**Background**

Drummers who play two bass-drum pedals need a hi-hat stand that leaves floor room for the second one. Most such players also carry their gear to rehearsals and shows. We want a premium foot-operated hi-hat stand for them, about 400 a year. The maker is a small machine shop.

**Goals**

- Carry a pair of cymbals, 330 to 380 mm across, with 12.7 mm holes and up to 3 kg together. The top one weighs up to 1.5 kg. The foot closes them and they open by themselves.
- Close a 25 mm gap with travel to spare.
- Closing a 15 mm gap takes 20 to 80 N at the toe. The player sets the return force by hand.
- Set the lower cymbal anywhere from 760 to 860 mm above the floor. More range is welcome.
- Tilt the lower cymbal by up to 5 degrees.
- Lean the column up to 10 degrees towards the player.
- Keep the floor free on both sides of the pedal, which is 140 mm wide at most.

**Constraints**

- Hard playing puts 300 N on the toe. A player may also put 800 N on the heel. No setting may slip.
- With cymbals on, the stand stays upright on a 10 degree slope, however its supports are set. It doesn't creep on carpet.
- It weighs 5 kg at most without cymbals, and packs into a 750 x 300 x 200 mm bag. The only tool is the standard drum key, which fits a 5.5 mm square.
- It is played daily, in sweat and dust.
- Material, machining and bought parts cost 350 euros at most.
- No single piece may need tooling of more than 1,000 euros. One fitter builds each stand.

## Design

**What the foot does to the stand**

1. **Load cases.** The worst playing load is 300 N at the toe. Through the linkage of decision 4 it becomes about 400 N in the drive link and, with the column upright, 370 N in the rod. The closed cymbals press on their seat with at most that 370 N, and weigh 30 N, so the column must hold 400 N. The heel hinge takes 800 N. For the legs I take 50 N on one spike, 150 mm out from its pivot: 7.5 Nm.

**Room for the second pedal**

2. **Two legs and a baseplate.** Three legs would be steadier. But with tips 120 degrees apart and 200 mm out, one tip always falls at least 100 mm behind the column, under or beside the footboard. Two forward legs and the pedal's baseplate also make three supports. The spikes stand about 87 mm ahead of the column's axis, and the plate ends at that axis, so the floor beside it stays clear. The leg collar swivels when the neighbouring pedal needs more room. This costs stability, as the check shows.

3. **A flat baseplate with pieces screwed on.** Milling plate, post and heel cheeks as one would start from a 348 x 124 x 72 mm block, 8.4 kg of aluminium for about 0.7 kg of product. The price rules that out. The plate is 5 mm aluminium, 124 mm wide, with countersunk screws from below.

**From the toe to the rod**

4. **A crank, not a strap.** A strap from the board to the rod needs fewer pieces. It would pull 334 mm from the heel, while the toe works at 305 mm. At the stiffest spring setting the rod needs 76 N to close 15 mm, so the toe would need 76 x 334 / 305 = 83 N. Only the weight of the moving pieces would bring that under the limit of 80 N. A 53 mm drive link, a 33 mm crank and a 32 mm rocker give the toe more leverage there, and it needs about 63 N on the same count. Toe travel is 38 mm for 35 mm at the rod.

5. **Bearings only where they pay.** The drive link runs 25 mm beside the rod's plane, so it twists the crank. Two 6901 ball bearings, 21.7 mm apart between centres, take this. The one nearer the link sees up to 400 x 29.2 / 21.7 = 540 N, against a static rating of 1,460 N. The links' pins see no such twist and get polymer bushes, as does the heel hinge. The rod link stands up to 10 degrees off the rod under the highest rod load, which pushes the clevis sideways with 370 x tan 10° = 65 N. An acetal bush in the column's foot guides the rod against this.

6. **The column leans about the crank's axle.** With a separate hinge, leaning would shift the rod against the rocker. On a shared axis they keep their places, and only the board rises a little. A lever on the axle's thread pulls the frame against the post. A pin in a slot stops the column upright, and a thumb screw across the slot stops it at 10 degrees of lean. Without that screw it would go on to about 20, where the sleeve meets the board. The closed lever covers the screw's head, so it can't work its way out in play. With this screw and the toe pin taken out by hand, the same hinge folds the column over the board.

**Opening the cymbals again**

7. **A spring round the rod.** The wire is 2 mm, the coil 20 mm outside, with 18 working coils: 81,500 x 2⁴ / (8 x 18³ x 18) = 1.55 N/mm. A knurled sleeve outside the column lifts the spring's lower seat by 14 mm through two slots, so preload runs from 31 to 53 N without a tool. A nut inside the column would need one. A polyurethane buffer stops the rod at the top.

**Settings that hold**

8. **Toothed leg hubs.** A wing knob turned with 3 Nm presses with about 1,500 N. Plain faces at a mean radius of 14.5 mm and a friction of 0.2 would hold 1,500 x 0.2 x 14.5 = 4.4 Nm, less than the 7.5 Nm needed. With 24 face teeth the leg locks every 15 degrees, without braces. Their 45 degree flanks push apart with 7,500 / 14.5 = 520 N, less than the knob's 1,500 N. The 16 mm bar sees 7,500 / 402 = 19 MPa outside the hub.

9. **Telescopic column.** A 30 mm tube slides in a 35 mm tube, both with 1.5 mm walls. A slit clamp with two drum-key screws grips each tube on its own ring. A shim stops the upper tube while 75 mm is still inside.

10. **Clutch and tilt.** An eye bolt pulls the rod sideways against the clutch's bore, so nothing bites into the rod. The 12 mm stem and the seat's 11 mm spigot pass the cymbal holes. A thumb screw lifts one side of the washer under the lower cymbal.

11. **Mostly aluminium.** Baseplate, footboard and legs come to about 490 cm³. In steel they would add 490 x 5.1 g = 2.5 kg, half the mass limit. Steel goes where pins and threads are small.

**Making 400 a year**

The tooling limit excludes moulds and casting dies, so every shape comes from stock.

- Baseplate and flat washers: laser-cut from stock thicknesses.
- Footboard, post, frame, crank, rocker, links, clamp and collar: milled from bar or plate, with round inside corners. Each link's two eyes are reamed in one set-up.
- Barrel, sleeve, cymbal seat, hubs and knobs: turned, then drilled, milled, slotted or toothed as needed, with reliefs for the tools.
- Heel shaft, clevis, studs, clutch pieces, axle, pins and screws: turned from stainless or steel bar.
- Rod bush, plug, spigot and upper spring seat: turned from acetal. The tube shim is cut from acetal sheet and rolled warm. The lower spring seat is brass.
- Tubes and rods: sawn from drawn stock.
- Legs: bar bent soft to a 40 mm radius, 2.5 diameters, then aged.
- Spring: coiled. Felts and rubber: cut from sheet.
- Bought: bearings, polymer bushes, toe pin, ball plunger, wing nut, dowels, spring pins, clips, standard screws, nuts and washers.

**One fitter's order of work**

1. Fit bushes, cheeks and heel shaft to the baseplate. Add the post, the rubber pad and the lean screw.
2. Join rod link and clevis. Build them into the crank with bearings and rocker.
3. Put the crank on the arm's axle and screw on the head.
4. Fit bush, lower spring seat, pins and sleeve to the barrel. Screw it into the head.
5. Drop in the spring, press the rod down through buffer and washer, and screw it into the clevis.
6. Join frame and post with the lever bolt. Add the lever.
7. Pin the drive link into the footboard, clip it on the crank and screw the board to its shaft.
8. Bond on the lower tube. Add collar, legs and knobs.
9. Add upper rod, upper tube, clamp, cymbal seat and clutch.

**Against the brief**

- Cymbal holes: met, 12 mm and 11 mm through 12.7 mm.
- Gap of 25 mm: met, 35 mm of stroke.
- Toe force for 15 mm, 20 to 80 N: met by calculation, about 26 N at the softest setting with a 1.5 kg top cymbal, and 63 N at the stiffest with no weight helping.
- Opening by itself: met by calculation. The softest preload is 31 N, against 15 N of cymbal, about 5 N of rod and clutch and 3 N of pedal. That leaves 8 N for friction.
- Return force set by hand: met, 31 to 53 N of preload at the knurled sleeve.
- Height of 760 to 860 mm: met, 686 to 965 mm.
- Tilt of 5 degrees: met, about 8.5 degrees.
- Lean: met, up to 10 degrees, where the lean screw stops the column. The collar slides down to bring the spikes back to the floor.
- Free floor and width: met while the collar isn't swivelled; the pedal is 124 mm wide, against 140 mm.
- Heel load: met by calculation, 400 / (8 x 7) = 7 MPa in each bush, or 14 MPa if one took it all; common bush polymers take 35 MPa. Loaded in the middle, and reckoned only as thick as its 11 mm necks, the shaft sees 800 x 80 / 4 / 131 = 122 MPa, against a yield of at least 190 MPa.
- Toe load of 300 N: shown for the bearings only. Strength and fatigue of crank stud, pins and rod threads must be worked out before release.
- No slipping: to be tested. The clutch should hold about 440 N against 370 N, a thin margin. Height, lean and the leg collar rest on friction alone, so their clamping forces must be worked out first.
- Slope of 10 degrees: missed. With the column upright and the lower cymbal at 850 mm, I estimate that it holds only while the collar is swivelled 25 degrees or less. From 45 degrees on, the stand tips at about 6.5 degrees, because one side then rests on the baseplate alone. Fully raised, both figures fall: with the centre of mass about 600 mm up, 62 / 600 gives about 6 degrees. With the column leaned, any swivel lifts one spike off the floor. At 20 degrees of lean I expect the raised stand to tip too soon even with the collar straight, so the lean screw stops the column at 10; it must go back in after unpacking. There, raised and with the collar straight, I put the centre of mass about 590 mm up and 107 mm inside the line from heel to spike. That tips at about 10.3 degrees, which leaves almost no margin. Before release, the collar must be kept from swivelling and the legs from locking too far in, so that the loaded stand passes at any height and lean, by sum and by test. Still to be worked out are a key that lets the collar slide down without weakening the thin tube, a stop in each hub that lets the leg fold, and a wider stance if the sum needs it. The model doesn't have these yet. This costs the neighbouring pedal some room.
- Creep on carpet: to be tested; the legs end in steel spikes.
- Mass: met by calculation, about 4 kg against 5 kg, from the pieces' volumes; to be weighed.
- Packing: about 660 x 270 x 180 mm, to be tested.
- Drum key as the only tool: met for playing set-up and packing. Taking the column off for service needs a spanner; whether the buyer allows that is still to be asked.
- Daily wear: to be tested.
- Sweat and dust: not shown. The blackened steel pieces need a finish that resists sweat, and the bearings, listed as plain 6901, must be ordered sealed.
- Cost: not costed. The flat baseplate, stock tubes and plain bushes serve it, but the sum against 350 euros is due before release.
- Tooling: no moulds or casting dies; the small cutting dies and jigs aren't costed, and each must be priced against 1,000 euros.
- One fitter: to be tested on the first build.

design.py (build123d, millimetres) builds the pieces and their assembly, and ends with product, the parts list, where each made piece names the folder of its shop programs. Its other words: bodies: what moves as one, the first standing still; joins: how the copies of a body hold; joints: a tree, each at 0 in the pose drawn; stops: copies that meet at the end of a range; loops: pins that close a linkage; followers: pushed along until they touch; springs: their two ends; order: each copy with the way it comes from, and how far; show: about six seconds of the product at work; carries: the load of its use; yearly: how many are made in a year; spec: the ratings, loads, sizes and flows of such a product; turn: leaves its place by turning. Part 1 of 2:

FILE: design.py
"""Two-leg hi-hat stand with a machined pedal. The column stands on the z axis and the heel points to -y."""
from math import acos, atan2, cos, degrees, radians, sin, tan

from build123d import *


# Rating: 300 N at the toe, which is about 400 N in links, rod and seat; 3 kg of cymbals
# Threads that the player doesn't turn are thread-locked, and the others are greased
# Fine threads on hollow pieces engage 4 pitches or more, though less than a diameter

# Fits on the diameter: tight ones, free ones, and the usual chamfer
BEARING_FIT, PRESS, TURNED_PRESS = 0.01, 0.03, 0.05
RUN, SLIP, PLAY, TUBE_PLAY = 0.05, 0.1, 0.2, 0.3
JOURNAL = 0.02  # off a turned pin; the polymer bushes are E10 once pressed in, 0.02 to 0.08 over size
EDGE = 0.5

# Standard parts; the tables go by metric thread size
PITCH = {3: 0.5, 4: 0.7, 5: 0.8, 6: 1, 8: 1.25, 10: 1.5, 12: 1, 18: 1.5, 30: 2}
CORE = {3: 2.5, 4: 3.3, 5: 4.2, 6: 5, 8: 6.8, 10: 8.5, 12: 11, 18: 16.5, 30: 28}
CLEAR = {3: 3.4, 5: 5.5, 6: 6.6, 8: 8.4, 10: 10.5}
SOCKET = {3: 2, 4: 2.5, 5: 3, 6: 4, 8: 5}
SUNK = 2.24  # head of ISO 10642, in thread diameters
COUNTERBORE_D, COUNTERBORE = 9, 5.5  # for ISO 4762 M5
HEEL_BUSH, HEEL_BUSH_L = (8, 10), 7
CRANK_BEARING, CRANK_BEARING_W = (12, 15.8, 24), 6
CLIPS = {4: (3.2, 7, 0.6), 5: (4, 9, 0.7)}  # DIN 6799 by its shaft: groove, outside, thickness
WASHER_T, DOWEL_D, SPRING_PIN_D = 1.6, 4, 2.5

# Baseplate
BASE_L, BASE_W, BASE_HEEL_W, BASE_T = 348, 124, 96, 5
BASE_TAPER, BASE_ROUNDS = (80, 240), (6, 600, 600, 10)
PAD_T, PAD_INSET = 1, 2  # rubber grip pad
BASE_TOP = PAD_T + BASE_T

# Post and lock lever; the column leans about PIVOT
PIVOT = Vector(0, -26, 49)
POST_X, POST_T, POST_R, POST_H = -21, 19, 24, PIVOT.Z - BASE_TOP
POST_SCREWS, POST_THREAD = (-14, 14), 13
TICKS, TICK_D, TICK_DEPTH = range(0, 41, 8), 1.5, 0.3  # lean scale, read against the arm's edge
FOLD = 75  # with the toe pin and the lean screw out, the board drops on the crank's boss and the column folds over it; it packs to 660 x 180 x 270
STOP_R, STOP_D, STOP_L, STOP_DEPTH = 16, 8, 20, 9  # a pin in a slot stops the column upright and folded
LEAN, LEAN_SCREW_D, LEAN_TIP_D, LEAN_HEAD_D = 10, 8, 5.5, 10  # a thumb screw's plain tip stops the pin at this lean; the closed lever covers its head
LEVER_L, LEVER_W, LEVER_T, LEVER_ROUND = 97, 10, 8, 3
LEVER_BOSS_D, LEVER_FLANGE_T, LEVER_WASHER_T = 19, 4, 1
LEVER_AF, LEVER_HEX_L = 12, 6.5  # the lever is screwed tight on its bolt's hexagon, and can be reset there in sixths of a turn
LEVER_PILOT_L, LEVER_THREAD = 7, 14

# Frame
ARM_T, ARM_W, ARM_R = 12, 27, 15
ARM_CRANK, ARM_BLEND = 38, 30
HEAD_Z, HEAD_T = 110, 13
HEAD_TOP = HEAD_Z + HEAD_T
HEAD_THREAD, HEAD_SCREWS, ARM_THREAD = 18, (-7, 7), 14
AXLE_D, AXLE_THREAD, FLANGE_D, FLANGE_T = 14, 15, 20, 3

# Footboard and heel hinge; lengths run from the heel shaft
HEEL = Vector(0, -334, 16)
BOARD_L, BOARD_W, BOARD_T = 247, 72, 8
BOARD_BACK, BOARD_ROUND, BOARD_CORNER = 10, 5, 5.5
TONGUE_L, TONGUE_ROOT_X, TONGUE_TIP_X = 311, 5, 15
TOE_AT, FORK_L, FORK_ROUND = 305, 17, 2.2
TOE_PIN_L, TOE_BALL_D, TOE_BALL_AT = 26, 2.5, (0, 1.7, -23)  # the toe pin pulls out by hand, past its sprung ball
HEEL_SCREWS = (-18.5, 18.5)
SHAFT_D, SHAFT_L, SHAFT_FLAT, SHAFT_NECK_D = 15, 62, 4.5, 11
CHEEK_X, CHEEK_T, CHEEK_R, CHEEK_H = 37, 8, 10, HEEL.Z - BASE_TOP
CHEEK_HOLE_D, CHEEK_SEAT, CHEEK_SCREWS, CHEEK_THREAD = 9, 6.5, (-7, 7), 6
HEEL_BUSH_X = CHEEK_X + CHEEK_SEAT - HEEL_BUSH_L
BASE_HOLES = {6: [(POST_X - POST_T / 2, PIVOT.Y + y) for y in POST_SCREWS],
              3: [(s * (CHEEK_X + CHEEK_T / 2), HEEL.Y + y) for s in (-1, 1) for y in CHEEK_SCREWS]}

# Linkage: the drive link turns the crank, which draws the rod link down; 38 at the toe give 35 at the rod
DRIVE_X, DRIVE_L, DRIVE_T, DRIVE_EYE_D = 25, 53, 6, 13
DRIVE_PIN_D, DRIVE_BUSH_D, DRIVE_BUSH_L = 5, 7, 5
SHANK_W, SHANK_ROUND = 5, 1.5
LINK_L, LINK_T, LINK_EYE_D, LINK_BUSH_D = 34, 4, 9.5, 5.5
CRANK_T, CRANK_THROW, NOSE_R, CRANK_BLEND = 10, 33, 6.5, 3.5
ROCKER_R, ROCKER_T = 20, 6
ROCKER_THROW, THROWS_APART = 32, 36
CRANK_HUB_D, CRANK_THREAD = 37, 7.5  # the rocker's bearing reaches into the hub and centres it
ROCKER_SCREW_R, ROCKER_SCREWS = 15.5, (90, 210, 330)
CRANK_BOSS_D, CRANK_END = 29, DRIVE_X - DRIVE_T / 2 - EDGE  # brings the outer bearing up to the drive link
LIP_D, LIP_T, SPACER_D = 21, 1, 15  # lips locate the outer rings, spacer and shoulder the inner ones
WEB_X = LINK_T / 2 + PLAY
RACE_X = (-WEB_X - ROCKER_T + LIP_T, CRANK_END - LIP_T)
STUD_AF, STUD_L = 11, DRIVE_X - DRIVE_T / 2 - PLAY - WEB_X - CRANK_T
STUD_THREAD, CLIP_END = 9, 2.3  # a pin runs on this far from the start of its clip's groove

# Rods; the upper one unscrews by hand, and its coupling stands clear of the lower tube
ROD_D, ROD_TOP = 6, 1110
STROKE, ROD_JOINT, COUPLER_L, ROD_THREAD = 35, 640, 18, 12  # closes a gap of 25 and still squeezes the felts
BARREL_FOOT = HEAD_Z + 1
BUFFER_D, BUFFER_T, BUFFER_WASHER_T = 16, 5, 1.5  # up-stop on a steel washer; both pass through the head's thread
CLEVIS_D, CLEVIS_L, JAM_NUT_T = 11, 16.5, 3
CLEVIS_THREAD, CLEVIS_EYE, PIN_HEAD_D, PIN_HEAD_T = 7, 12, 7, 1.5
CLEVIS_TOP = BARREL_FOOT - BUFFER_T - BUFFER_WASHER_T - JAM_NUT_T
ROD_FOOT = CLEVIS_TOP - CLEVIS_THREAD + EDGE

# Spring tension: the sleeve is turned by hand up the barrel's thread, and its inner step lifts the lower spring seat by two pins
SLEEVE_Z, SLEEVE_D, SLEEVE_L = 127, 45, 55  # knurled and drawn plain
SLEEVE_HOLE_D, SLEEVE_PIN_Z, DETENT_Z = 4, 25, 44  # for the pin that ends its travel, and for a ball plunger
GROOVE_LEAD, GROOVE_W, GROOVE_DEPTH = 38, 2, 1
SLEEVE_CHAMFER = 1.2  # takes the feather edge off the grooves' ends
SLEEVE_THREAD_D, SLEEVE_THREAD, SLEEVE_BORE = 30, 18.5, 35.5
TENSION = (HEAD_TOP - SLEEVE_Z, 10)  # the sleeve's travel, for a preload of 31 to 53 N
FLUTES, FLUTE_D, FLUTE_DEPTH = 4, 4, 0.5  # the plunger clicks into them
PLUNGER_L, DETENT_BALL_D = 5, 3
BARREL_THREAD_TOP, BARREL_WAIST_D, BARREL_FLOOR, BARREL_BORE = 154, 27, 136, 22
BARREL_COLLAR = SLEEVE_Z + SLEEVE_PIN_Z + SLEEVE_HOLE_D / 2 + TENSION[1]  # stops the sleeve's pin
FLATS_AF, FLATS_L = 24, 10  # with the sleeve wound up, a spanner here takes barrel, tube, rod and spring off the head as one
BUSH_D, BUSH_FLANGE_D, BUSH_FLANGE_T = 10, 13, 2  # the buffer drives the flange home at each return
BARB_D, BARB_L = 10.4, 2  # keeps the bush from following the rod down
LIFTER_Z, LIFTER_T = SLEEVE_Z + SLEEVE_THREAD + DOWEL_D / 2, 9  # lower spring seat
SPRING_D, SPRING_WIRE, SPRING_COILS = 20, 2, 18  # 1.55 N/mm
SPRING_Z, SPRING_FREE, SPRING_L = LIFTER_Z + LIFTER_T / 2, 124, 100
PISTON_Z, PISTON_T, PISTON_BORE = SPRING_Z + SPRING_L, 10, 27  # upper spring seat: guides the rod, and lands on a step at full stroke
PILOT_D, PILOT_L = 15, 15  # both seats reach into the spring
BARREL_TOP = 264  # a dropped upper tube lands here, with the tilt screw clear of the clamp

# Tubes and height clamp
LOWER_D, UPPER_D = 35, 30
WALL, LOWER_Z, RAISE = 1.5, 183, 115
CLAMP_Z, CLAMP_D, CLAMP_H = 627, 47, 32
CLAMP_EAR_W, CLAMP_EAR_Y, CLAMP_SCREW_Y = 16, -30, -23.5
SLIT, SEAM_W, SEAM_DEPTH = 1.5, 1, 0.5
CLAMP_PLAY = 0.18  # passes an anodised tube that is drawn 0.13 over size
CLAMP_BRIDGE_Y = 16  # the cross slit runs this far back, so that a ring closes on a tube 0.13 under size at 230 MPa
LOWER_TOP = CLAMP_Z + SEAM_W / 2  # the upper ring sits on the lower tube
KEY_AF, KEY_L = 5.5, 7  # square for a standard drum key
KEY_THREAD_D, KEY_COLLAR_D, KEY_COLLAR_L = 6, 10, 5
OVERLAP, SHIM_T = 75, 0.7  # a rolled shim between plug and clamp keeps this much tube inside tube at full height
SHIM_ARC = 358  # the shim's seam is narrower than the plug's pins, so that it covers both whichever way it is put on
UPPER_Z = LOWER_TOP - RAISE - OVERLAP
PLUG_D = UPPER_D - 2 * WALL - TUBE_PLAY
PLUG_T, PLUG_L, PLUG_BORE = 10, 16, 14  # steadies the upper tube's foot

# Legs
COLLAR_Z, COLLAR_D, COLLAR_H, COLLAR_BLEND = 325, 52, 35, 6
EAR_W, EAR_L, EAR_H, COLLAR_SCREWS = 56, 19, 20, (-22.5, 22.5)
COLLAR_GAP, COLLAR_THREAD = 1, 12.5
COLLAR_SCREW = (5, 25, 8.5, 7)  # thread, its length, and the collar under the drum key's square
LUG_ANGLE, LUG_REACH, LUG_FACE, LUG_T = 30, 51, 5, 16
TEETH, TEETH_D, TEETH_BORE, TOOTH_H = 24, 34, 24, 1  # 90 degree face teeth on hub and lug lock the leg every 15 degrees
RUN_OUT_W, LUG_RELIEF, HUB_RELIEF = 3, 2, 1.5  # room for the tooth cutter
HUB_D, HUB_T = 35, 20
LEG_D, LEG_L, LEG_SPREAD, LEG_BEND_R = 16, 300, 30, 40
LEG_TAIL = 10  # the leg reaches past the hub's middle, so that the stud passes through it
LEG_SIDE = LUG_FACE + HUB_T / 2
KNEE = Vector(LEG_L * sin(radians(LEG_SPREAD)), 0, -LEG_L * cos(radians(LEG_SPREAD)))
SPIKE_L, SPIKE_CONE, SPIKE_TIP_D = 17, 15, 1.5  # the point is a steel piece screwed into the bent leg
SPIKE_THREAD, LEG_THREAD = 14, 16
KNOB_D, KNOB_L, KNOB_TURNS = 25, 25, (8, 14)
WING_SPAN, WING_T, WING_H, WING_ROUND = 62, 10, 13, 6
KNOB_WASHER_T, KNOB_SLACK, END_WASHER_T = 2, 1.5, 1.2  # one turn frees the teeth, and a washer on the stud's end keeps the knob
LEG_STUD_D, STUD_COLLAR_D, STUD_COLLAR_T, TOMMY_D = 10, 14, 2, 4  # the stud is tightened on its collar with a tommy bar
LEG_STUD_PLAIN = LUG_RELIEF + HUB_T - 4  # the thread's relief lies inside the hub, where the washer can't drop into it
LEG_STUD_L = LUG_RELIEF + HUB_T + KNOB_WASHER_T + KNOB_L + KNOB_SLACK

# Cymbal seat
SEAT_Z, SEAT_D, SEAT_T = 831, 50, 9
SEAT_SCREW_D, SEAT_SCREW_Z = 3, 3.2
SEAT_TOP = SEAT_Z + SEAT_T
SEAT_SOCKET, SPIGOT_FLANGE_T, SPIGOT_PLUG_L = 7, 1.5, 12
UPPER_TOP = SEAT_Z + SEAT_SOCKET - SPIGOT_FLANGE_T
SPIGOT_D, SPIGOT_TOP, SPIGOT_CONE = 11, 866, 1.8  # guides the rod, and passes the 12.7 hole of a standard cymbal
SEAT_WASHER_T, SEAT_FELT_T, SEAT_FELT_D = 2, 8, 49
SEAT_WASHER_HOLE, SEAT_FELT_HOLE = 13, 14  # room to tilt
TILT_X, TILT_SCREW_L, TILT_NUT_D, TILT_NUT_T = -21.5, 20, 9, 3
TILT_HEAD_D, THUMB_L = 8, 4  # thumb screws and lock nut are knurled and drawn plain

# Clutch
CLUTCH_Z, CLUTCH_D, CLUTCH_L, CLUTCH_FLAT, CLUTCH_ROUND = 922, 20, 31, 8.5, 3
STEM_D, STEM_L, STEM_CONE = 12, 47, 2.5  # passes the 12.7 hole of a standard cymbal
STEM_WAIST_D, STEM_WAIST = 10.5, (-36, -20)  # no thread where the cymbal hangs
EYE_Z, EYE_D, EYE_HEAD, EYE_TIP = 21, 12, (-10, 5.5), 30
EYE_THREAD_D, THRUST_T = 6, 1.5  # on a PTFE-faced washer, 1.4 Nm at the wing nut hold 440 N along the rod
EYE_W, EYE_T, EYE_ROUND, EYE_MOUTH = 11, 8, 3, 8  # the flat head can't turn in its pocket, and its mouths lead the rod in
BOTTOM_NUT_Z, BOTTOM_NUT_D, BOTTOM_NUT_L = 870, 22, 15
BOTTOM_NUT_THREAD = 8
LOCK_SCREW_L, LOCK_HEAD_D = 12, 6
CLUTCH_FELT_T, CLUTCH_NUT_T = 10, 6  # the nuts go up by 5 for the cymbal; all three are knurled and drawn plain
WING_NUT_T, WING_NUT_TURN, LOCK_TURN = 10.5, 55, -30


def polar(length, angle):
    return Vector(0, length * cos(radians(angle)), length * sin(radians(angle)))


def slope(v):
    return degrees(atan2(v.Z, v.Y))


def swing(pivot, arm, link, end):
    """How far an arm stands off the line from its pivot to the far end of its link."""
    span = (end - pivot).length
    return degrees(acos((arm**2 + span**2 - link**2) / (2 * arm * span)))


def linkage(drop):
    """The four pins and the board's slope, with the rod drawn down by drop."""
    clevis, toe = Vector(0, 0, CLEVIS_TOP - CLEVIS_EYE - drop), Vector(0, TOE_AT, SHAFT_FLAT + BOARD_T / 2)
    rocker = slope(clevis - PIVOT) - swing(PIVOT, ROCKER_THROW, LINK_L, clevis)
    stud = PIVOT + polar(CRANK_THROW, rocker + THROWS_APART)
    board = slope(stud - HEEL) + swing(HEEL, toe.length, DRIVE_L, stud)
    return clevis, PIVOT + polar(ROCKER_THROW, rocker), stud, HEEL + polar(toe.length, board), board - slope(toe)


CLEVIS, ROD_PIN, STUD, TOE, BOARD_SLOPE = linkage(0)
STUD_AT, STOP_AT = polar(CRANK_THROW, THROWS_APART), polar(STOP_R, 90 - ARM_CRANK)
LEAN_AT = polar(STOP_R, 90 - ARM_CRANK + LEAN + swing(Vector(0, 0, 0), STOP_R, (STOP_D + LEAN_TIP_D) / 2, STOP_AT))
X, Y, Z = Vector(1, 0, 0), Vector(0, 1, 0), Vector(0, 0, 1)
ROCKER_HOLES = [polar(ROCKER_SCREW_R, angle) - X * WEB_X for angle in ROCKER_SCREWS]
EYE_POCKET = Plane((EYE_HEAD[1] + 1, 0, EYE_Z), Z, -X)
UP, DOWN = (Align.CENTER, Align.CENTER, Align.MIN), (Align.CENTER, Align.CENTER, Align.MAX)


# Features

def facing(at, way):
    return Plane(at, z_dir=way).location


def boss(d, z0, z1, mode=Mode.ADD):
    with Locations((0, 0, z0)):
        Cylinder(d / 2, z1 - z0, align=UP, mode=mode)


def bore(d, z0, z1):
    boss(d, z0, z1, Mode.SUBTRACT)


def tapped(d, depth):
    """A blind thread under the work plane, with its core hole."""
    bore(d, -depth, 0)
    bore(CORE[d], -depth - 2 * PITCH[d], 0)


def threaded(part, d, tip, shoulder):
    """A threaded end with its lead-in and a relief of two pitches."""
    way = 1 if tip > shoulder else -1
    boss(d - 1.5 * PITCH[d], *sorted((tip, shoulder)))
    boss(d, *sorted((tip, shoulder + way * 2 * PITCH[d])))
    chamfer(rims(part, d, tip), 0.75 * PITCH[d])


def clipped(part, d, start, groove):
    """A journal that ends in a groove for its clip."""
    groove_d, _, t = CLIPS[d]
    boss(groove_d, start, groove + CLIP_END)
    boss(d - JOURNAL, start, groove)
    boss(d - JOURNAL, groove + t + RUN, groove + CLIP_END)
    chamfer(rims(part, d - JOURNAL, groove + CLIP_END), EDGE)


def tooth_depth(r):
    """The gaps deepen outward, so that the flanks meet all along."""
    return TOOTH_H / 2 + r * tan(radians(90 / TEETH))


def tooth_gaps(first):
    """Face teeth under the work plane, with a gap at this angle."""
    vees = [Wire.make_polygon([(r, 0, -tooth_depth(r)), *[(r, s * (tooth_depth(r) + RUN), RUN) for s in (-1, 1)]]) for r in (TEETH_BORE / 2 - 1, TEETH_D / 2 + 1)]
    with PolarLocations(0, TEETH, first):
        add(Solid.make_loft(vees, ruled=True), mode=Mode.SUBTRACT)


def rims(part, d, *heights):
    """The circular edges of diameter d at these heights."""
    return [e for e in part.edges().filter_by(GeomType.CIRCLE)
            if abs(e.radius - d / 2) < 1e-4 and any((e.arc_center - Z * z).length < 1e-4 for z in heights)]


def corners(sketch, *points):
    """The sketch's corners nearest to these points."""
    return [sketch.vertices().sort_by_distance(p)[0] for p in points]


def both(x, y):
    return [(-x, y), (x, y)]


def round_top(r, height):
    with BuildSketch() as s:
        Circle(r)
        Rectangle(2 * r, height, align=(Align.CENTER, Align.MAX))
    return s.sketch


def lobe():
    """The rocker's disc with its tangent nose."""
    lean = degrees(acos((ROCKER_R - NOSE_R) / ROCKER_THROW))
    a, b = polar(ROCKER_R, lean), Y * ROCKER_THROW + polar(NOSE_R, lean)
    Circle(ROCKER_R)
    Polygon((a.Y, -a.Z), (b.Y, -b.Z), (b.Y, b.Z), (a.Y, a.Z), align=None)
    with Locations((ROCKER_THROW, 0)):
        Circle(NOSE_R)


# Base and pedal

def base_outline():
    side = [(BASE_HEEL_W / 2, -BASE_L), (BASE_HEEL_W / 2, -BASE_TAPER[1]), (BASE_W / 2, -BASE_TAPER[0]), (BASE_W / 2, 0)]
    with BuildSketch() as s:
        Polygon(*side, *[(-x, y) for x, y in reversed(side)], align=None)
        for corner, r in zip(side, BASE_ROUNDS):
            fillet(corners(s, *both(*corner)), r)
    return s.sketch


def make_baseplate():
    with BuildPart() as p:
        extrude(base_outline(), BASE_T)
        for d, places in BASE_HOLES.items():
            with Locations(*[facing(at, -Z) for at in places]):
                CounterSinkHole(CLEAR[d] / 2, SUNK * d / 2, BASE_T, 90)
    return p.part


def make_grip_pad():
    with BuildPart() as p:
        with BuildSketch():
            offset(base_outline(), -PAD_INSET)
            for d, places in BASE_HOLES.items():
                with Locations(*places):
                    Circle((SUNK * d + EDGE) / 2, mode=Mode.SUBTRACT)
        extrude(amount=PAD_T)
    return p.part


def stop_slot():
    inset = degrees(PLAY / STOP_R)
    with BuildSketch() as s:
        with BuildLine():
            arc = CenterArc((0, 0), STOP_R, slope(STOP_AT) + inset, FOLD - 2 * inset)
        SlotArc(arc, STOP_D + 2 * PLAY)
    return s.sketch


def make_post():
    with BuildPart() as p:
        with BuildSketch(Plane.YZ):
            add(round_top(POST_R, POST_H))
            Circle(AXLE_D / 2, mode=Mode.SUBTRACT)
            with PolarLocations(POST_R + TICK_D / 2 - TICK_DEPTH, len(TICKS), 90, len(TICKS) * TICKS.step):
                Circle(TICK_D / 2, mode=Mode.SUBTRACT)
        extrude(amount=-POST_T)
        with BuildSketch(Plane.YZ):
            add(stop_slot())
        extrude(amount=-STOP_DEPTH, mode=Mode.SUBTRACT)
        with Locations(facing(LEAN_AT - X * POST_T, -X)):
            bore(LEAN_SCREW_D, STOP_DEPTH - POST_T - EDGE, 0)
        with Locations(*[facing((-POST_T / 2, y, -POST_H), -Z) for y in POST_SCREWS]):
            tapped(6, POST_THREAD)
    return p.part


def make_lean_screw():
    land = POST_T - STOP_DEPTH
    with BuildPart() as p:
        add(make_thumb_screw(LEAN_SCREW_D, land, LEAN_HEAD_D))
        boss(LEAN_TIP_D, 1 - POST_T, -land)
        chamfer(rims(p, LEAN_TIP_D, 1 - POST_T), EDGE)
    return p.part

def make_heel_cheek():
    with BuildPart() as p:
        with BuildSketch(Plane.YZ):
            add(round_top(CHEEK_R, CHEEK_H))
            Circle(CHEEK_HOLE_D / 2, mode=Mode.SUBTRACT)
        extrude(amount=CHEEK_T)
        with Locations(Plane.YZ):
            bore(HEEL_BUSH[1], 0, CHEEK_SEAT)
        with Locations(*[facing((CHEEK_T / 2, y, -CHEEK_H), -Z) for y in CHEEK_SCREWS]):
            tapped(3, CHEEK_THREAD)
    return p.part


def make_heel_shaft():
    d, end = HEEL_BUSH[0] - JOURNAL, CHEEK_X + CHEEK_SEAT + EDGE
    with BuildPart() as p:
        Cylinder(SHAFT_D / 2, SHAFT_L)
        Cylinder(SHAFT_NECK_D / 2, 2 * (HEEL_BUSH_X - PLAY))  # end float, so that the cheeks can't pinch the shaft
        Cylinder(d / 2, 2 * end)
        chamfer(rims(p, d, -end, end), EDGE)
        split(bisect_by=Plane.XZ.offset(-SHAFT_FLAT))
        with Locations(*[facing(Z * z, Y) for z in HEEL_SCREWS]):
            Hole(5 / 2)
    return p.part


def board_outline():
    half = BOARD_W / 2
    tip, toe = [(half, TONGUE_L), (TONGUE_TIP_X, TONGUE_L)], [(TONGUE_ROOT_X, BOARD_L), (-half, BOARD_L)]
    with BuildSketch() as s:
        Polygon(*both(half, -BOARD_BACK), *tip, *toe, align=None)
        fillet(corners(s, *toe), BOARD_CORNER)
        fillet(corners(s, *tip), FORK_ROUND)
    return s.sketch


def fork_outline():
    with BuildSketch() as s, Locations((DRIVE_X, TONGUE_L)):
        RectangleRounded(DRIVE_T + 1, 2 * FORK_L, FORK_ROUND)
    return s.sketch

def make_footboard():
    with BuildPart() as p:
        with BuildSketch():
            add(board_outline())
            add(fork_outline(), mode=Mode.SUBTRACT)
        extrude(amount=BOARD_T)
        fillet(p.edges().filter_by(Axis.X).group_by(Axis.Y)[0].sort_by(Axis.Z)[-1], BOARD_ROUND)
        with Locations(*[(x, 0, BOARD_T) for x in HEEL_SCREWS]):
            CounterSinkHole(CLEAR[5] / 2, SUNK * 5 / 2, BOARD_T, 90)
        with Locations(facing((0, TOE_AT, BOARD_T / 2), X)):
            bore(DRIVE_PIN_D, 0, BOARD_W / 2)
    return p.part


# Frame and linkage

def make_arm():
    top, side = HEAD_Z - PIVOT.Z, polar(ARM_R, -ARM_CRANK)
    back, front = -PIVOT.Y + ARM_W / 2, -PIVOT.Y - ARM_W / 2
    knees = [(y, s * side.Z + (y - s * side.Y) / tan(radians(ARM_CRANK))) for y, s in ((back, 1), (front, -1))]
    with BuildPart() as p:
        with BuildSketch(Plane.YZ) as s:
            Polygon((side.Y, side.Z), knees[0], (back, top), (front, top), knees[1], (-side.Y, -side.Z), align=None)
            fillet(corners(s, *knees), ARM_BLEND)
            Circle(ARM_R)
            Circle(AXLE_D / 2, mode=Mode.SUBTRACT)
        extrude(amount=ARM_T)
        with Locations(Plane.YZ):
            bore(FLANGE_D + EDGE, ARM_T - FLANGE_T, ARM_T)
        with Locations(facing(STOP_AT, X)):
            bore(STOP_D - PRESS, 0, ARM_T)
        with Locations(*[(ARM_T / 2, y - PIVOT.Y, top) for y in HEAD_SCREWS]):
            tapped(5, ARM_THREAD)
    return p.part


def make_head():
    with BuildPart() as p:
        with BuildSketch():
            Circle(ARM_W / 2)
            Rectangle(-POST_X, ARM_W, align=(Align.MAX, Align.CENTER))
            Circle(HEAD_THREAD / 2, mode=Mode.SUBTRACT)
        extrude(amount=HEAD_T)
        with Locations(*[(POST_X + ARM_T / 2, y, HEAD_T) for y in HEAD_SCREWS]):
            CounterBoreHole(CLEAR[5] / 2, COUNTERBORE_D / 2, COUNTERBORE)
    return p.part


def make_axle():
    d, start, shoulder, end = CRANK_BEARING[0], LEVER_PILOT_L - POST_T, RACE_X[0] - POST_X, RACE_X[1] - POST_X - PLAY
    with BuildPart() as p:
        boss(AXLE_D - RUN, start, EDGE)
        boss(AXLE_D + TURNED_PRESS, EDGE, ARM_T - FLANGE_T)
        boss(FLANGE_D, ARM_T - FLANGE_T, ARM_T)
        boss(SPACER_D, ARM_T, shoulder)
        boss(d, shoulder, end)
        chamfer(rims(p, AXLE_D - RUN, start) + rims(p, d, end), EDGE)
        with Locations(facing(Z * start, -Z), Z * end):
            tapped(8, AXLE_THREAD)
    return p.part


def lever_hexagon(play=0):
    with BuildSketch() as s:
        RegularPolygon((LEVER_AF - play) / 2, 6, major_radius=False)
    return s.sketch


def make_lever_bolt():
    top = LEVER_FLANGE_T + LEVER_HEX_L
    with BuildPart() as p:
        boss(LEVER_AF + 1.5, 0, top)
        chamfer(rims(p, LEVER_AF + 1.5, top), EDGE)
        extrude(lever_hexagon(RUN), top, mode=Mode.INTERSECT)
        boss(LEVER_BOSS_D, 0, LEVER_FLANGE_T)
        boss(AXLE_D - PLAY, -LEVER_PILOT_L, 0)
        chamfer(rims(p, AXLE_D - PLAY, -LEVER_PILOT_L), EDGE)
        threaded(p, 8, -LEVER_PILOT_L - LEVER_THREAD, -LEVER_PILOT_L)
        with Locations(Z * top):
            tapped(8, top)
    return p.part


def make_lock_lever():
    with BuildPart() as p:
        with BuildSketch(Plane.YZ) as s:
            SlotCenterPoint((0, LEVER_L / 2), (0, 0), LEVER_W)
            Circle(LEVER_BOSS_D / 2)
            fillet(corners(s, *both(LEVER_W / 2, LEVER_BOSS_D / 2)), LEVER_W)
        extrude(amount=-LEVER_T)
        fillet(p.edges().filter_by(Plane.YZ), LEVER_ROUND)
        extrude(Plane.YZ * lever_hexagon(), -LEVER_T, mode=Mode.SUBTRACT)
    return p.part


def make_crank():
    with BuildPart() as p:
        with BuildSketch(Plane.YZ.offset(WEB_X)) as s:
            lobe()
            SlotCenterPoint((STUD_AT.Y / 2, STUD_AT.Z / 2), (0, 0), 2 * NOSE_R)  # slim, so that the clevis passes it
            notches = [polar(CRANK_THROW - NOSE_R, THROWS_APART / 2), polar(ROCKER_R, 1.5 * THROWS_APART)]
            fillet(corners(s, *[(at.Y, at.Z) for at in notches]), CRANK_BLEND)
        extrude(amount=CRANK_T)
        with Locations(Plane.YZ):
            boss(CRANK_HUB_D, -WEB_X, WEB_X)
            boss(CRANK_BOSS_D, WEB_X, CRANK_END)
            bore(CRANK_BEARING[2] - BEARING_FIT, -WEB_X, RACE_X[1] + SLIP)  # deeper than the stack, so that the lips can't pinch it
            Hole(LIP_D / 2)
        with Locations(*[facing(at, -X) for at in ROCKER_HOLES]):
            tapped(3, CRANK_THREAD)
        with Locations(facing(Y * ROCKER_THROW, X)):
            Hole((DOWEL_D - PRESS) / 2)
        with Locations(facing(STUD_AT, X)):
            Hole(6 / 2)
    return p.part


def make_rocker():
    with BuildPart() as p:
        with BuildSketch(Plane.YZ.offset(-WEB_X)):
            lobe()
            Circle(LIP_D / 2, mode=Mode.SUBTRACT)
            with Locations((ROCKER_THROW, 0)):
                Circle((DOWEL_D - PRESS) / 2, mode=Mode.SUBTRACT)
        extrude(amount=-ROCKER_T)
        with Locations(Plane.YZ):
            bore(CRANK_BEARING[2] - BEARING_FIT, RACE_X[0], -WEB_X)
        with Locations(*[facing(at - X * ROCKER_T, -X) for at in ROCKER_HOLES]):
            CounterSinkHole(CLEAR[3] / 2, SUNK * 3 / 2, ROCKER_T, 90)
    return p.part


def make_crank_stud():
    with BuildPart() as p:
        with BuildSketch():
            RegularPolygon(STUD_AF / 2, 6, major_radius=False)
        extrude(amount=STUD_L)
        threaded(p, 6, -STUD_THREAD, 0)
        clipped(p, DRIVE_PIN_D, STUD_L, STUD_L + DRIVE_T + 2 * PLAY)
    return p.part


def make_link(length, thickness, eye_d, bush_d, edge_round=0):
    with BuildPart() as p:
        with BuildSketch(Plane.YZ) as s:
            Rectangle(length, SHANK_W, align=(Align.MIN, Align.CENTER))
            with Locations((0, 0), (length, 0)):
                Circle(eye_d / 2)
            fillet(s.edges().filter_by(GeomType.LINE).vertices(), NOSE_R)
        extrude(amount=thickness / 2, both=True)
        if edge_round:
            fillet(p.edges().filter_by(Plane.YZ), edge_round)
        with Locations(Plane.YZ), Locations((0, 0), (length, 0)):
            Hole(bush_d / 2)
    return p.part


def make_drive_link():
    return make_link(DRIVE_L, DRIVE_T, DRIVE_EYE_D, DRIVE_BUSH_D, SHANK_ROUND)


def make_rod_link():
    return make_link(LINK_L, LINK_T, LINK_EYE_D, LINK_BUSH_D)


# Rods and spring

def make_clevis():
    with BuildPart() as p:
        boss(CLEVIS_D, -CLEVIS_L, 0)
        chamfer(rims(p, CLEVIS_D, -CLEVIS_L), 1.5)
        Hole(ROD_D / 2)
        with Locations((0, 0, -CLEVIS_THREAD)):
            Box(2 * WEB_X, CLEVIS_D, CLEVIS_L, align=DOWN, mode=Mode.SUBTRACT)
        with Locations(facing(Z * -CLEVIS_EYE, X)):
            Hole(DOWEL_D / 2)
    return p.part


def make_clevis_pin():
    with BuildPart() as p:
        boss(PIN_HEAD_D, -PIN_HEAD_T, 0)
        clipped(p, DOWEL_D, 0, CLEVIS_D + PLAY)
    return p.part


def make_lower_rod():
    with BuildPart() as p:
        boss(ROD_D, 0, ROD_JOINT - ROD_FOOT)
        chamfer(p.edges().filter_by(GeomType.CIRCLE), EDGE)
        with Locations(facing(Z * (PISTON_Z + PISTON_T / 2 - ROD_FOOT), X)):
            Hole(SPRING_PIN_D / 2)
    return p.part


def make_upper_rod():
    with BuildPart() as p:
        boss(ROD_D, 0, ROD_TOP - ROD_JOINT)
        chamfer(p.edges().filter_by(GeomType.CIRCLE), EDGE)
    return p.part


def lifter_slot():
    with BuildSketch() as s, Locations((0, LIFTER_Z - HEAD_TOP + sum(TENSION) / 2)):
        SlotCenterToCenter(TENSION[1] - TENSION[0], DOWEL_D + 2 * PLAY, rotation=90)
    return s.sketch


def make_barrel():
    foot, floor, thread, collar, tube, step, top = (z - HEAD_TOP for z in (
        BARREL_FOOT, BARREL_FLOOR, BARREL_THREAD_TOP, BARREL_COLLAR, LOWER_Z, PISTON_Z - STROKE, BARREL_TOP))
    spigot_d = LOWER_D - 2 * WALL - TUBE_PLAY
    with BuildPart() as p:
        threaded(p, HEAD_THREAD, foot, 0)
        boss(BARREL_WAIST_D, 0, collar)
        with GridLocations(FLATS_AF + LOWER_D, 0, 2, 1):
            Box(LOWER_D, LOWER_D, FLATS_L, align=UP, mode=Mode.SUBTRACT)
        boss(SLEEVE_THREAD_D, FLATS_L, thread)
        boss(LOWER_D, collar, tube)
        boss(spigot_d, tube, top)
        chamfer(rims(p, SLEEVE_THREAD_D, FLATS_L), 1)
        chamfer(rims(p, spigot_d, top), EDGE)
        with PolarLocations(LOWER_D / 2 + FLUTE_D / 2 - FLUTE_DEPTH, FLUTES, 180 / FLUTES):
            bore(FLUTE_D, collar, tube)
        bore(PISTON_BORE, step, top)
        bore(BARREL_BORE, floor, step)
        bore(BUSH_D, foot, floor)
        bore(BUSH_FLANGE_D, foot, foot + BUSH_FLANGE_T)
        with BuildSketch(Plane.YZ):
            add(lifter_slot())
        extrude(amount=LOWER_D, both=True, mode=Mode.SUBTRACT)
    return p.part


def make_tension_sleeve():
    r, start = SLEEVE_D / 2, DETENT_Z - 2 * GROOVE_LEAD
    with BuildPart() as groove:
        with BuildLine():
            Helix(GROOVE_LEAD, GROOVE_LEAD, r)
        with BuildSketch(Plane.XZ), Locations((r, 0)):
            Rectangle(2 * GROOVE_DEPTH, GROOVE_W)
        sweep(is_frenet=True)
    with BuildPart() as p:
        boss(SLEEVE_D, 0, SLEEVE_L)
        chamfer(p.edges().filter_by(GeomType.CIRCLE), SLEEVE_CHAMFER)
        for k in range(5):  # two starts, half a lead apart
            add(Pos(0, 0, start + k * GROOVE_LEAD / 2) * Rot(Z=-90) * groove.part, mode=Mode.SUBTRACT)
        bore(SLEEVE_THREAD_D, 0, SLEEVE_THREAD)
        bore(SLEEVE_BORE, SLEEVE_THREAD, SLEEVE_L)
        with Locations(*[facing(Z * z, -Y) for z in (SLEEVE_PIN_Z, DETENT_Z)]):
            bore(SLEEVE_HOLE_D, 0, SLEEVE_D)
    return p.part


def make_rod_bush():
    foot = BARREL_FOOT - BARREL_FLOOR
    with BuildPart() as p:
        boss(BUSH_D + TURNED_PRESS, foot, SLIP)
        boss(BUSH_FLANGE_D - PLAY, foot, foot + BUSH_FLANGE_T)
        with Locations(Z * SLIP):
            Cone(BARB_D / 2, (BUSH_D - EDGE) / 2, BARB_L, align=UP)
        Hole((ROD_D + PLAY) / 2)
    return p.part


def make_lower_spring_seat():
    d, half = BARREL_BORE - 2 * PLAY, LIFTER_T / 2
    with BuildPart() as p:
        boss(d, -half, half)
        boss(PILOT_D, half, half + PILOT_L)
        chamfer(rims(p, PILOT_D, half + PILOT_L), 1)
        Hole((ROD_D + 1) / 2)
        with Locations(Plane.YZ):
            Hole((DOWEL_D - PRESS) / 2)
    return p.part


def make_upper_spring_seat():
    with BuildPart() as p:
        boss(PISTON_BORE - TUBE_PLAY, 0, PISTON_T)
        boss(PILOT_D, -PILOT_L, 0)
        chamfer(rims(p, PILOT_D, -PILOT_L), 1)
        Hole((ROD_D + SLIP) / 2)
        with Locations(facing(Z * PISTON_T / 2, X)):
            Hole(SPRING_PIN_D / 2)
    return p.part


def make_ring(d, hole_d, length):
    with BuildPart() as p:
        boss(d, 0, length)
        Hole(hole_d / 2)
    return p.part


def make_return_spring():
    return make_ring(SPRING_D, SPRING_D - 2 * SPRING_WIRE, SPRING_L)


def make_buffer():
    return make_ring(BUFFER_D, CLEAR[ROD_D], BUFFER_T)


def make_buffer_washer():
    return make_ring(BUFFER_D, CLEAR[ROD_D], BUFFER_WASHER_T)


def make_bearing_spacer():
    return make_ring(SPACER_D, CRANK_BEARING[0] + PLAY, RACE_X[1] - RACE_X[0] - 2 * CRANK_BEARING_W)


# Column and legs

def make_lower_tube():
    return make_ring(LOWER_D, LOWER_D - 2 * WALL, LOWER_TOP - LOWER_Z)


def make_upper_tube():
    with BuildPart() as p:
        boss(UPPER_D, 0, UPPER_TOP - UPPER_Z)
        Hole(UPPER_D / 2 - WALL)
        with Locations(facing(Z * PLUG_L / 2, X)):
            Hole(SPRING_PIN_D / 2)
    return p.part


def make_tube_plug():
    with BuildPart() as p:
        boss(LOWER_D - 2 * WALL - 2 * PLAY, -PLUG_T, 0)
        boss(PLUG_D, 0, PLUG_L)
        chamfer(rims(p, PLUG_D, PLUG_L), 1)
        Hole(PLUG_BORE / 2)
        with Locations(facing(Z * PLUG_L / 2, X)):
            Hole(SPRING_PIN_D / 2)
    return p.part


def make_tube_shim():
    with BuildPart() as p:
        with BuildSketch(Plane.XZ), Locations(((UPPER_D + SLIP) / 2, 0)):
            Rectangle(SHIM_T, OVERLAP, align=Align.MIN)
        revolve(revolution_arc=SHIM_ARC)
    return p.part


def clamp_outline():
    with BuildSketch() as s:
        Circle(CLAMP_D / 2)
        Rectangle(CLAMP_EAR_W, -CLAMP_EAR_Y, align=(Align.CENTER, Align.MAX))
        fillet(corners(s, *both(CLAMP_EAR_W / 2, -CLAMP_D / 2)), COLLAR_BLEND)
        fillet(corners(s, *both(CLAMP_EAR_W / 2, CLAMP_EAR_Y)), 1)
    return s.sketch


def make_height_clamp():
    half = CLAMP_H / 2
    with BuildPart() as p:
        extrude(clamp_outline(), half, both=True)
        bore(LOWER_D + CLAMP_PLAY, -half, LOWER_TOP - CLAMP_Z)
        Hole((UPPER_D + CLAMP_PLAY) / 2)
        front = (Align.CENTER, Align.MAX, Align.CENTER)
        Box(SLIT, CLAMP_D, CLAMP_H, align=front, mode=Mode.SUBTRACT)
        with Locations(Y * CLAMP_BRIDGE_Y):
            Box(2 * CLAMP_D, CLAMP_D, SEAM_W, align=front, mode=Mode.SUBTRACT)
        with BuildSketch():
            Circle(CLAMP_D)
            Circle(CLAMP_D / 2 - SEAM_DEPTH, mode=Mode.SUBTRACT)
        extrude(amount=SEAM_W / 2, both=True, mode=Mode.SUBTRACT)
        with Locations(*[facing((0, CLAMP_SCREW_Y, s * half / 2), X) for s in (-1, 1)]):
            bore(KEY_THREAD_D, -CLAMP_D, 0)
            bore(CLEAR[KEY_THREAD_D], 0, CLAMP_D)
            bore(KEY_COLLAR_D + EDGE, CLAMP_EAR_W / 2, CLAMP_D)
    return p.part


def make_key_screw(d=KEY_THREAD_D, length=CLAMP_EAR_W, collar_d=KEY_COLLAR_D, collar_l=KEY_COLLAR_L):
    with BuildPart() as p:
        boss(KEY_AF + 1.5, collar_l, collar_l + KEY_L)
        chamfer(rims(p, KEY_AF + 1.5, collar_l + KEY_L), EDGE)
        Box(KEY_AF, KEY_AF, collar_l + KEY_L, align=UP, mode=Mode.INTERSECT)
        boss(collar_d, 0, collar_l)
        chamfer(rims(p, collar_d, collar_l), EDGE)
        threaded(p, d, -length, 0)
    return p.part


def make_collar_screw():
    return make_key_screw(*COLLAR_SCREW)


def lug(side):
    """On a leg's pivot, x pointing away from the column and y to the knob (left) or from it (right)."""
    return Rot(Z=90 - side * (90 - LUG_ANGLE)) * Pos(LUG_REACH, 0)


def collar_outline(past_pivots=0):
    with BuildSketch() as s:
        Circle(COLLAR_D / 2)
        Rectangle(EAR_W, 2 * EAR_L)
        with Locations(*[lug(side) * Pos(past_pivots, side * (LUG_T / 2 - LUG_FACE)) for side in (-1, 1)]):
            Rectangle(LUG_REACH, LUG_T, align=(Align.MAX, Align.CENTER))
        fillet(corners(s, *both(EAR_W / 2, EAR_L / 2), *both(LOWER_D / 2, EAR_L)), COLLAR_BLEND)
        Circle(LOWER_D / 2, mode=Mode.SUBTRACT)
        split(bisect_by=Plane.ZX.offset(COLLAR_GAP / 2))
    return s.sketch

def make_leg_collar():
    run_out = Pos(Z=-LUG_RELIEF) * make_ring(TEETH_D + 2 * RUN_OUT_W, TEETH_D, 2 * LUG_RELIEF)
    with BuildPart() as p:
        extrude(collar_outline(), COLLAR_H / 2, both=True)
        for side in (-1, 1):
            with Locations(lug(side) * Rot(X=90 * side) * Pos(Z=LUG_FACE)):
                boss(COLLAR_H, -LUG_T, 0)
                bore(8, -LUG_T, 0)
                bore(TEETH_BORE, -LUG_RELIEF, 0)
                add(run_out, mode=Mode.SUBTRACT)
                tooth_gaps(180 / TEETH)
        with Locations(*[facing((x, COLLAR_GAP / 2), -Y) for x in COLLAR_SCREWS]):
            tapped(5, COLLAR_THREAD)
    return p.part


def make_collar_cap():
    with BuildPart() as p:
        with BuildSketch() as s:
            Circle(COLLAR_D / 2)
            Rectangle(EAR_W, 2 * EAR_L)
            fillet(corners(s, *both(LOWER_D / 2, -EAR_L)), COLLAR_BLEND)
        extrude(amount=EAR_H / 2, both=True)
        Cylinder(COLLAR_D / 2, COLLAR_H)
        Hole(LOWER_D / 2)
        split(bisect_by=Plane.XZ.offset(COLLAR_GAP / 2))
        with Locations(*[facing((x, -EAR_L), -Y) for x in COLLAR_SCREWS]):
            CounterBoreHole(CLEAR[5] / 2, COUNTERBORE_D / 2, COUNTERBORE)
    return p.part


def make_leg_stud():
    with BuildPart() as p:
        boss(STUD_COLLAR_D, 0, STUD_COLLAR_T)
        boss(LEG_STUD_D, STUD_COLLAR_T, LEG_STUD_PLAIN)
        threaded(p, LEG_STUD_D, LEG_STUD_L, LEG_STUD_PLAIN)
        threaded(p, 8, LUG_RELIEF - LUG_T, 0)
        with Locations(Z * LEG_STUD_L):
            tapped(5, LEG_STUD_D + 1)
        with Locations(facing(Z * LEG_STUD_PLAIN / 2, X)):
            Hole(TOMMY_D / 2)
    return p.part

def hub_blank():
    face = -HUB_T / 2 - TOOTH_H
    with BuildPart() as p:
        boss(HUB_D, face, HUB_T / 2)
        chamfer(p.edges().filter_by(GeomType.CIRCLE), EDGE)
        Hole((LEG_STUD_D + PLAY) / 2)
        bore(TEETH_BORE, face, face + HUB_RELIEF)
    return p.part


def make_leg_hub():
    with BuildPart() as p:
        add(hub_blank())
        with Locations(facing(Z * (-HUB_T / 2 - TOOTH_H), -Z)):
            tooth_gaps(0)
        with Locations(Plane.YZ):
            bore(LEG_D + SLIP, -LEG_TAIL, HUB_D)
    return p.part


def make_leg():
    with BuildPart() as p:
        with BuildLine() as path:
            FilletPolyline(KNEE * (-LEG_TAIL / LEG_L), KNEE, (KNEE.X, 0, SPIKE_L - COLLAR_Z), radius=LEG_BEND_R)
        with BuildSketch(Plane(path.line @ 0, z_dir=path.line % 0)):
            Circle(LEG_D / 2)
        sweep()
        with Locations(Plane.XZ):
            Hole(CLEAR[LEG_STUD_D] / 2)
        with Locations(facing((KNEE.X, 0, SPIKE_L - COLLAR_Z), -Z)):
            tapped(8, LEG_THREAD)
    return p.part


def make_spike():
    with BuildPart() as p:
        Cone(SPIKE_TIP_D / 2, LEG_D / 2, SPIKE_CONE, align=UP)
        boss(LEG_D, SPIKE_CONE, SPIKE_L)
        threaded(p, 8, SPIKE_L + SPIKE_THREAD, SPIKE_L)
    return p.part


def knob_blank():
    with BuildPart() as p:
        boss(WING_SPAN + 1, KNOB_L - WING_H, KNOB_L)
        fillet(p.edges().filter_by(GeomType.CIRCLE), WING_ROUND)
        boss(KNOB_D, 0, KNOB_L - WING_H)
        chamfer(rims(p, KNOB_D, 0), EDGE)
        Hole(LEG_STUD_D / 2)
    return p.part


def make_wing_knob():
    with BuildPart() as p:
        add(knob_blank())
        with BuildSketch() as s:
            Circle(KNOB_D / 2)
            SlotOverall(WING_SPAN, WING_T)
            fillet(s.vertices().sort_by_distance((0, 0))[:4], COLLAR_BLEND)
        extrude(amount=KNOB_L, mode=Mode.INTERSECT)
    return p.part


# Cymbal seat and clutch

def make_cymbal_seat():
    with BuildPart() as p:
        boss(SEAT_D, 0, SEAT_T)
        chamfer(rims(p, SEAT_D, 0), EDGE)
        bore(UPPER_D + PLAY, 0, SEAT_SOCKET)
        Hole((SPIGOT_D + PLAY) / 2)
        with Locations((TILT_X, 0)):
            Hole(4 / 2)
        with Locations(facing(Z * SEAT_SCREW_Z, -Y)):
            bore(SEAT_SCREW_D, 0, SEAT_D)
    return p.part


def make_spigot():
    with BuildPart() as p:
        boss(PLUG_D, -SPIGOT_PLUG_L, 0)
        boss(UPPER_D, 0, SPIGOT_FLANGE_T)
        boss(SPIGOT_D, SPIGOT_FLANGE_T, SPIGOT_TOP - UPPER_TOP)
        chamfer(rims(p, SPIGOT_D, SPIGOT_TOP - UPPER_TOP), SPIGOT_CONE)
        Hole((ROD_D + PLAY) / 2)
    return p.part


def make_seat_washer():
    return make_ring(SEAT_FELT_D, SEAT_WASHER_HOLE, SEAT_WASHER_T)


def make_seat_felt():
    return make_ring(SEAT_FELT_D, SEAT_FELT_HOLE, SEAT_FELT_T)


def make_thumb_screw(d, length, head_d):
    with BuildPart() as p:
        boss(head_d, 0, THUMB_L)
        chamfer(p.edges().filter_by(GeomType.CIRCLE), EDGE)
        threaded(p, d, -length, 0)
    return p.part


def make_tilt_screw():
    return make_thumb_screw(4, TILT_SCREW_L, TILT_HEAD_D)


def make_tilt_lock_nut():
    with BuildPart() as p:
        boss(TILT_NUT_D, 0, TILT_NUT_T)
        chamfer(p.edges().filter_by(GeomType.CIRCLE), EDGE)
        Hole(4 / 2)
    return p.part


def eye_outline(play=0):
    with BuildSketch() as s:
        RectangleRounded(EYE_T + play, EYE_W + play, EYE_ROUND + play / 2)
    return s.sketch


def make_clutch_body():
    with BuildPart() as p:
        boss(CLUTCH_D, 0, CLUTCH_L)
        fillet(rims(p, CLUTCH_D, CLUTCH_L), CLUTCH_ROUND)
        chamfer(rims(p, CLUTCH_D, 0), 1)
        boss(STEM_WAIST_D, -STEM_L, 0)
        boss(STEM_D, STEM_WAIST[1], -2 * PITCH[STEM_D])
        boss(STEM_D, -STEM_L, STEM_WAIST[0])
        chamfer(rims(p, STEM_D, -STEM_L), STEM_CONE)
        Hole((ROD_D + PLAY) / 2)
        extrude(EYE_POCKET * eye_outline(PLAY), CLUTCH_D, mode=Mode.SUBTRACT)
        with Locations(facing(Z * EYE_Z, X)):
            bore(CLEAR[EYE_THREAD_D], 0, CLUTCH_D)
        with Locations((CLUTCH_FLAT, 0, CLUTCH_L)):
            Box(CLUTCH_D, CLUTCH_D, 2 * (CLUTCH_L - EYE_Z), align=(Align.MIN, Align.CENTER, Align.MAX), mode=Mode.SUBTRACT)
    return p.part


def eye_blank():
    with BuildPart() as p:
        boss(EYE_D, *EYE_HEAD)
        fillet(rims(p, EYE_D, EYE_HEAD[0]), EYE_ROUND - EDGE)
        threaded(p, EYE_THREAD_D, EYE_TIP, EYE_HEAD[1])
    return p.part


def make_eye_bolt():
    with BuildPart() as p:
        add(eye_blank())
        extrude(eye_outline(), EYE_TIP, both=True, mode=Mode.INTERSECT)
        with Locations(*[facing(way * EYE_T / 2, way) for way in (X, -X)]):
            CounterSinkHole((ROD_D + PLAY) / 2, EYE_MOUTH / 2, EYE_T / 2, 90)
    return p.part


def make_clutch_nut():
    with BuildPart() as p:
        boss(CLUTCH_D, 0, CLUTCH_NUT_T)
        chamfer(p.edges().filter_by(GeomType.CIRCLE), 1)
        Hole(STEM_D / 2)
    return p.part


def make_clutch_felt():
    return make_ring(BOTTOM_NUT_D, STEM_D, CLUTCH_FELT_T)


def lock_axis():
    """Out of the bottom nut's chamfer, from where the lock screw's tip bears on the stem's cone."""
    return facing((STEM_D / 2 - STEM_CONE / 2, 0, CLUTCH_Z - STEM_L + STEM_CONE / 2 - BOTTOM_NUT_Z), X - Z)


def make_bottom_nut():
    with BuildPart() as p:
        boss(BOTTOM_NUT_D, 0, BOTTOM_NUT_L)
        chamfer(rims(p, BOTTOM_NUT_D, 0), STEM_CONE)
        Hole(STEM_D / 2)
        bore(STEM_D + EDGE, 0, BOTTOM_NUT_L - BOTTOM_NUT_THREAD)
        with Locations(lock_axis()):
            bore(3, 0, BOTTOM_NUT_D)
    return p.part


def make_nut_lock_screw():
    return make_thumb_screw(3, LOCK_SCREW_L, LOCK_HEAD_D)


# Bought parts

def socket(af, top, depth):
    with BuildSketch(Plane.XY.offset(top)) as s:
        RegularPolygon(af / 2, 6, major_radius=False)
    extrude(s.sketch, -depth, mode=Mode.SUBTRACT)


def make_cap_screw(d, length):
    with BuildPart() as p:
        boss(d, -length, 0)
        boss(1.5 * d + 1, 0, d)
        chamfer(rims(p, d, -length) + rims(p, 1.5 * d + 1, d), d / 10)
        socket(SOCKET[d + 1], d, 0.55 * d)
    return p.part


def make_button_screw(d, length):
    with BuildPart() as p:
        with BuildSketch(Plane.XZ):
            with BuildLine():
                rim = Polyline((0.4 * d, 0.55 * d), (0, 0.55 * d), (0, 0), (0.875 * d, 0), (0.875 * d, 0.1 * d))
                RadiusArc(rim @ 0, rim @ 1, 0.9 * d)
            make_face()
        revolve()
        boss(d, -length, 0)
        socket(SOCKET[d], 0.55 * d, 0.35 * d)
    return p.part


def make_sunk_screw(d, length):
    with BuildPart() as p:
        Cone(d / 2, SUNK * d / 2, (SUNK - 1) * d / 2, align=DOWN)
        boss(d, -length, 0)
        socket(SOCKET[d], 0, 0.45 * d)
    return p.part


def make_set_screw(d, length):
    with BuildPart() as p:
        boss(d, -length, 0)
        chamfer(rims(p, d, -length), 0.12 * d)
        socket(d / 2, 0, 0.4 * d)
    return p.part


def make_nut(d, af, height):
    with BuildPart() as p:
        with BuildSketch():
            RegularPolygon(af / 2, 6, major_radius=False)
        extrude(amount=height)
        Hole(d / 2)
    return p.part


def make_wing_nut():
    with BuildPart() as p:
        with BuildSketch(Plane.XZ) as s:
            Polygon((5, 1), (20, 14), (19, 21.5), (12, 20), (5, 10), align=None)
            fillet(s.vertices().sort_by(Axis.X)[2:], 3)
            mirror(about=Plane.YZ)
        extrude(amount=1.6, both=True)
        Cone(8, 6.5, WING_NUT_T, align=UP)
        Hole(EYE_THREAD_D / 2)
    return p.part


def make_dowel(d, length):
    with BuildPart() as p:
        boss(d, 0, length)
        chamfer(p.edges().filter_by(GeomType.CIRCLE), d / 10)
    return p.part


def make_clip(groove_d, d, t):
    with BuildPart() as p:
        with BuildSketch():
            Circle(d / 2)
            Circle(groove_d / 2, mode=Mode.SUBTRACT)
            Rectangle(d, 0.83 * groove_d, align=(Align.MIN, Align.CENTER), mode=Mode.SUBTRACT)
        extrude(amount=t)
    return p.part


def make_ball(d):
    with BuildPart() as p:
        Sphere(d / 2)
    return p.part


def make_toe_pin():
    with BuildPart() as p:
        boss(DRIVE_PIN_D - RUN, -TOE_PIN_L, 0)
        boss(7, 0, 4)
        boss(10, 4, 6)
        chamfer(rims(p, DRIVE_PIN_D - RUN, -TOE_PIN_L) + rims(p, 10, 4, 6), EDGE)
        with Locations(facing(TOE_BALL_AT, Y)):
            bore(TOE_BALL_D + RUN, -TOE_BALL_D, TOE_BALL_D)
    return p.part


def make_plunger():
    with BuildPart() as p:
        boss(SLEEVE_HOLE_D + PRESS, 0, PLUNGER_L)
        bore(DETENT_BALL_D + RUN, 0, PLUNGER_L - EDGE)
    return p.part


# Where the moving groups stand
BOARD = Pos(HEEL) * Rot(X=BOARD_SLOPE) * Pos(Z=SHAFT_FLAT)
CRANK = Pos(PIVOT) * Rot(X=slope(ROD_PIN - PIVOT))
LEGS = {side: Pos(Z=COLLAR_Z) * lug(side) * Pos(0, -side * LEG_SIDE) for side in (-1, 1)}
HUBS = [leg * Rot(X=90 * side) * Rot(Z=side * (LEG_SPREAD - 90)) for side, leg in LEGS.items()]
KNOBS = [hub * Pos(Z=HUB_T / 2 + KNOB_WASHER_T) * Rot(Z=turn) for hub, turn in zip(HUBS, KNOB_TURNS)]
LEVER_AT = PIVOT + X * (POST_X - POST_T - LEVER_WASHER_T)
LEAN_SCREW = PIVOT + LEAN_AT + X * (POST_X - POST_T)
TOE_PIN = Pos(TOE + X * BOARD_W / 2) * Rot(Y=90)
BARREL_TURN = Rot(Z=180 / FLUTES)
DETENT = Vector(0, FLUTE_DEPTH - (LOWER_D + DETENT_BALL_D) / 2, SLEEVE_Z + DETENT_Z)
BOTTOM_NUT = Pos(Z=BOTTOM_NUT_Z) * Rot(Z=LOCK_TURN)
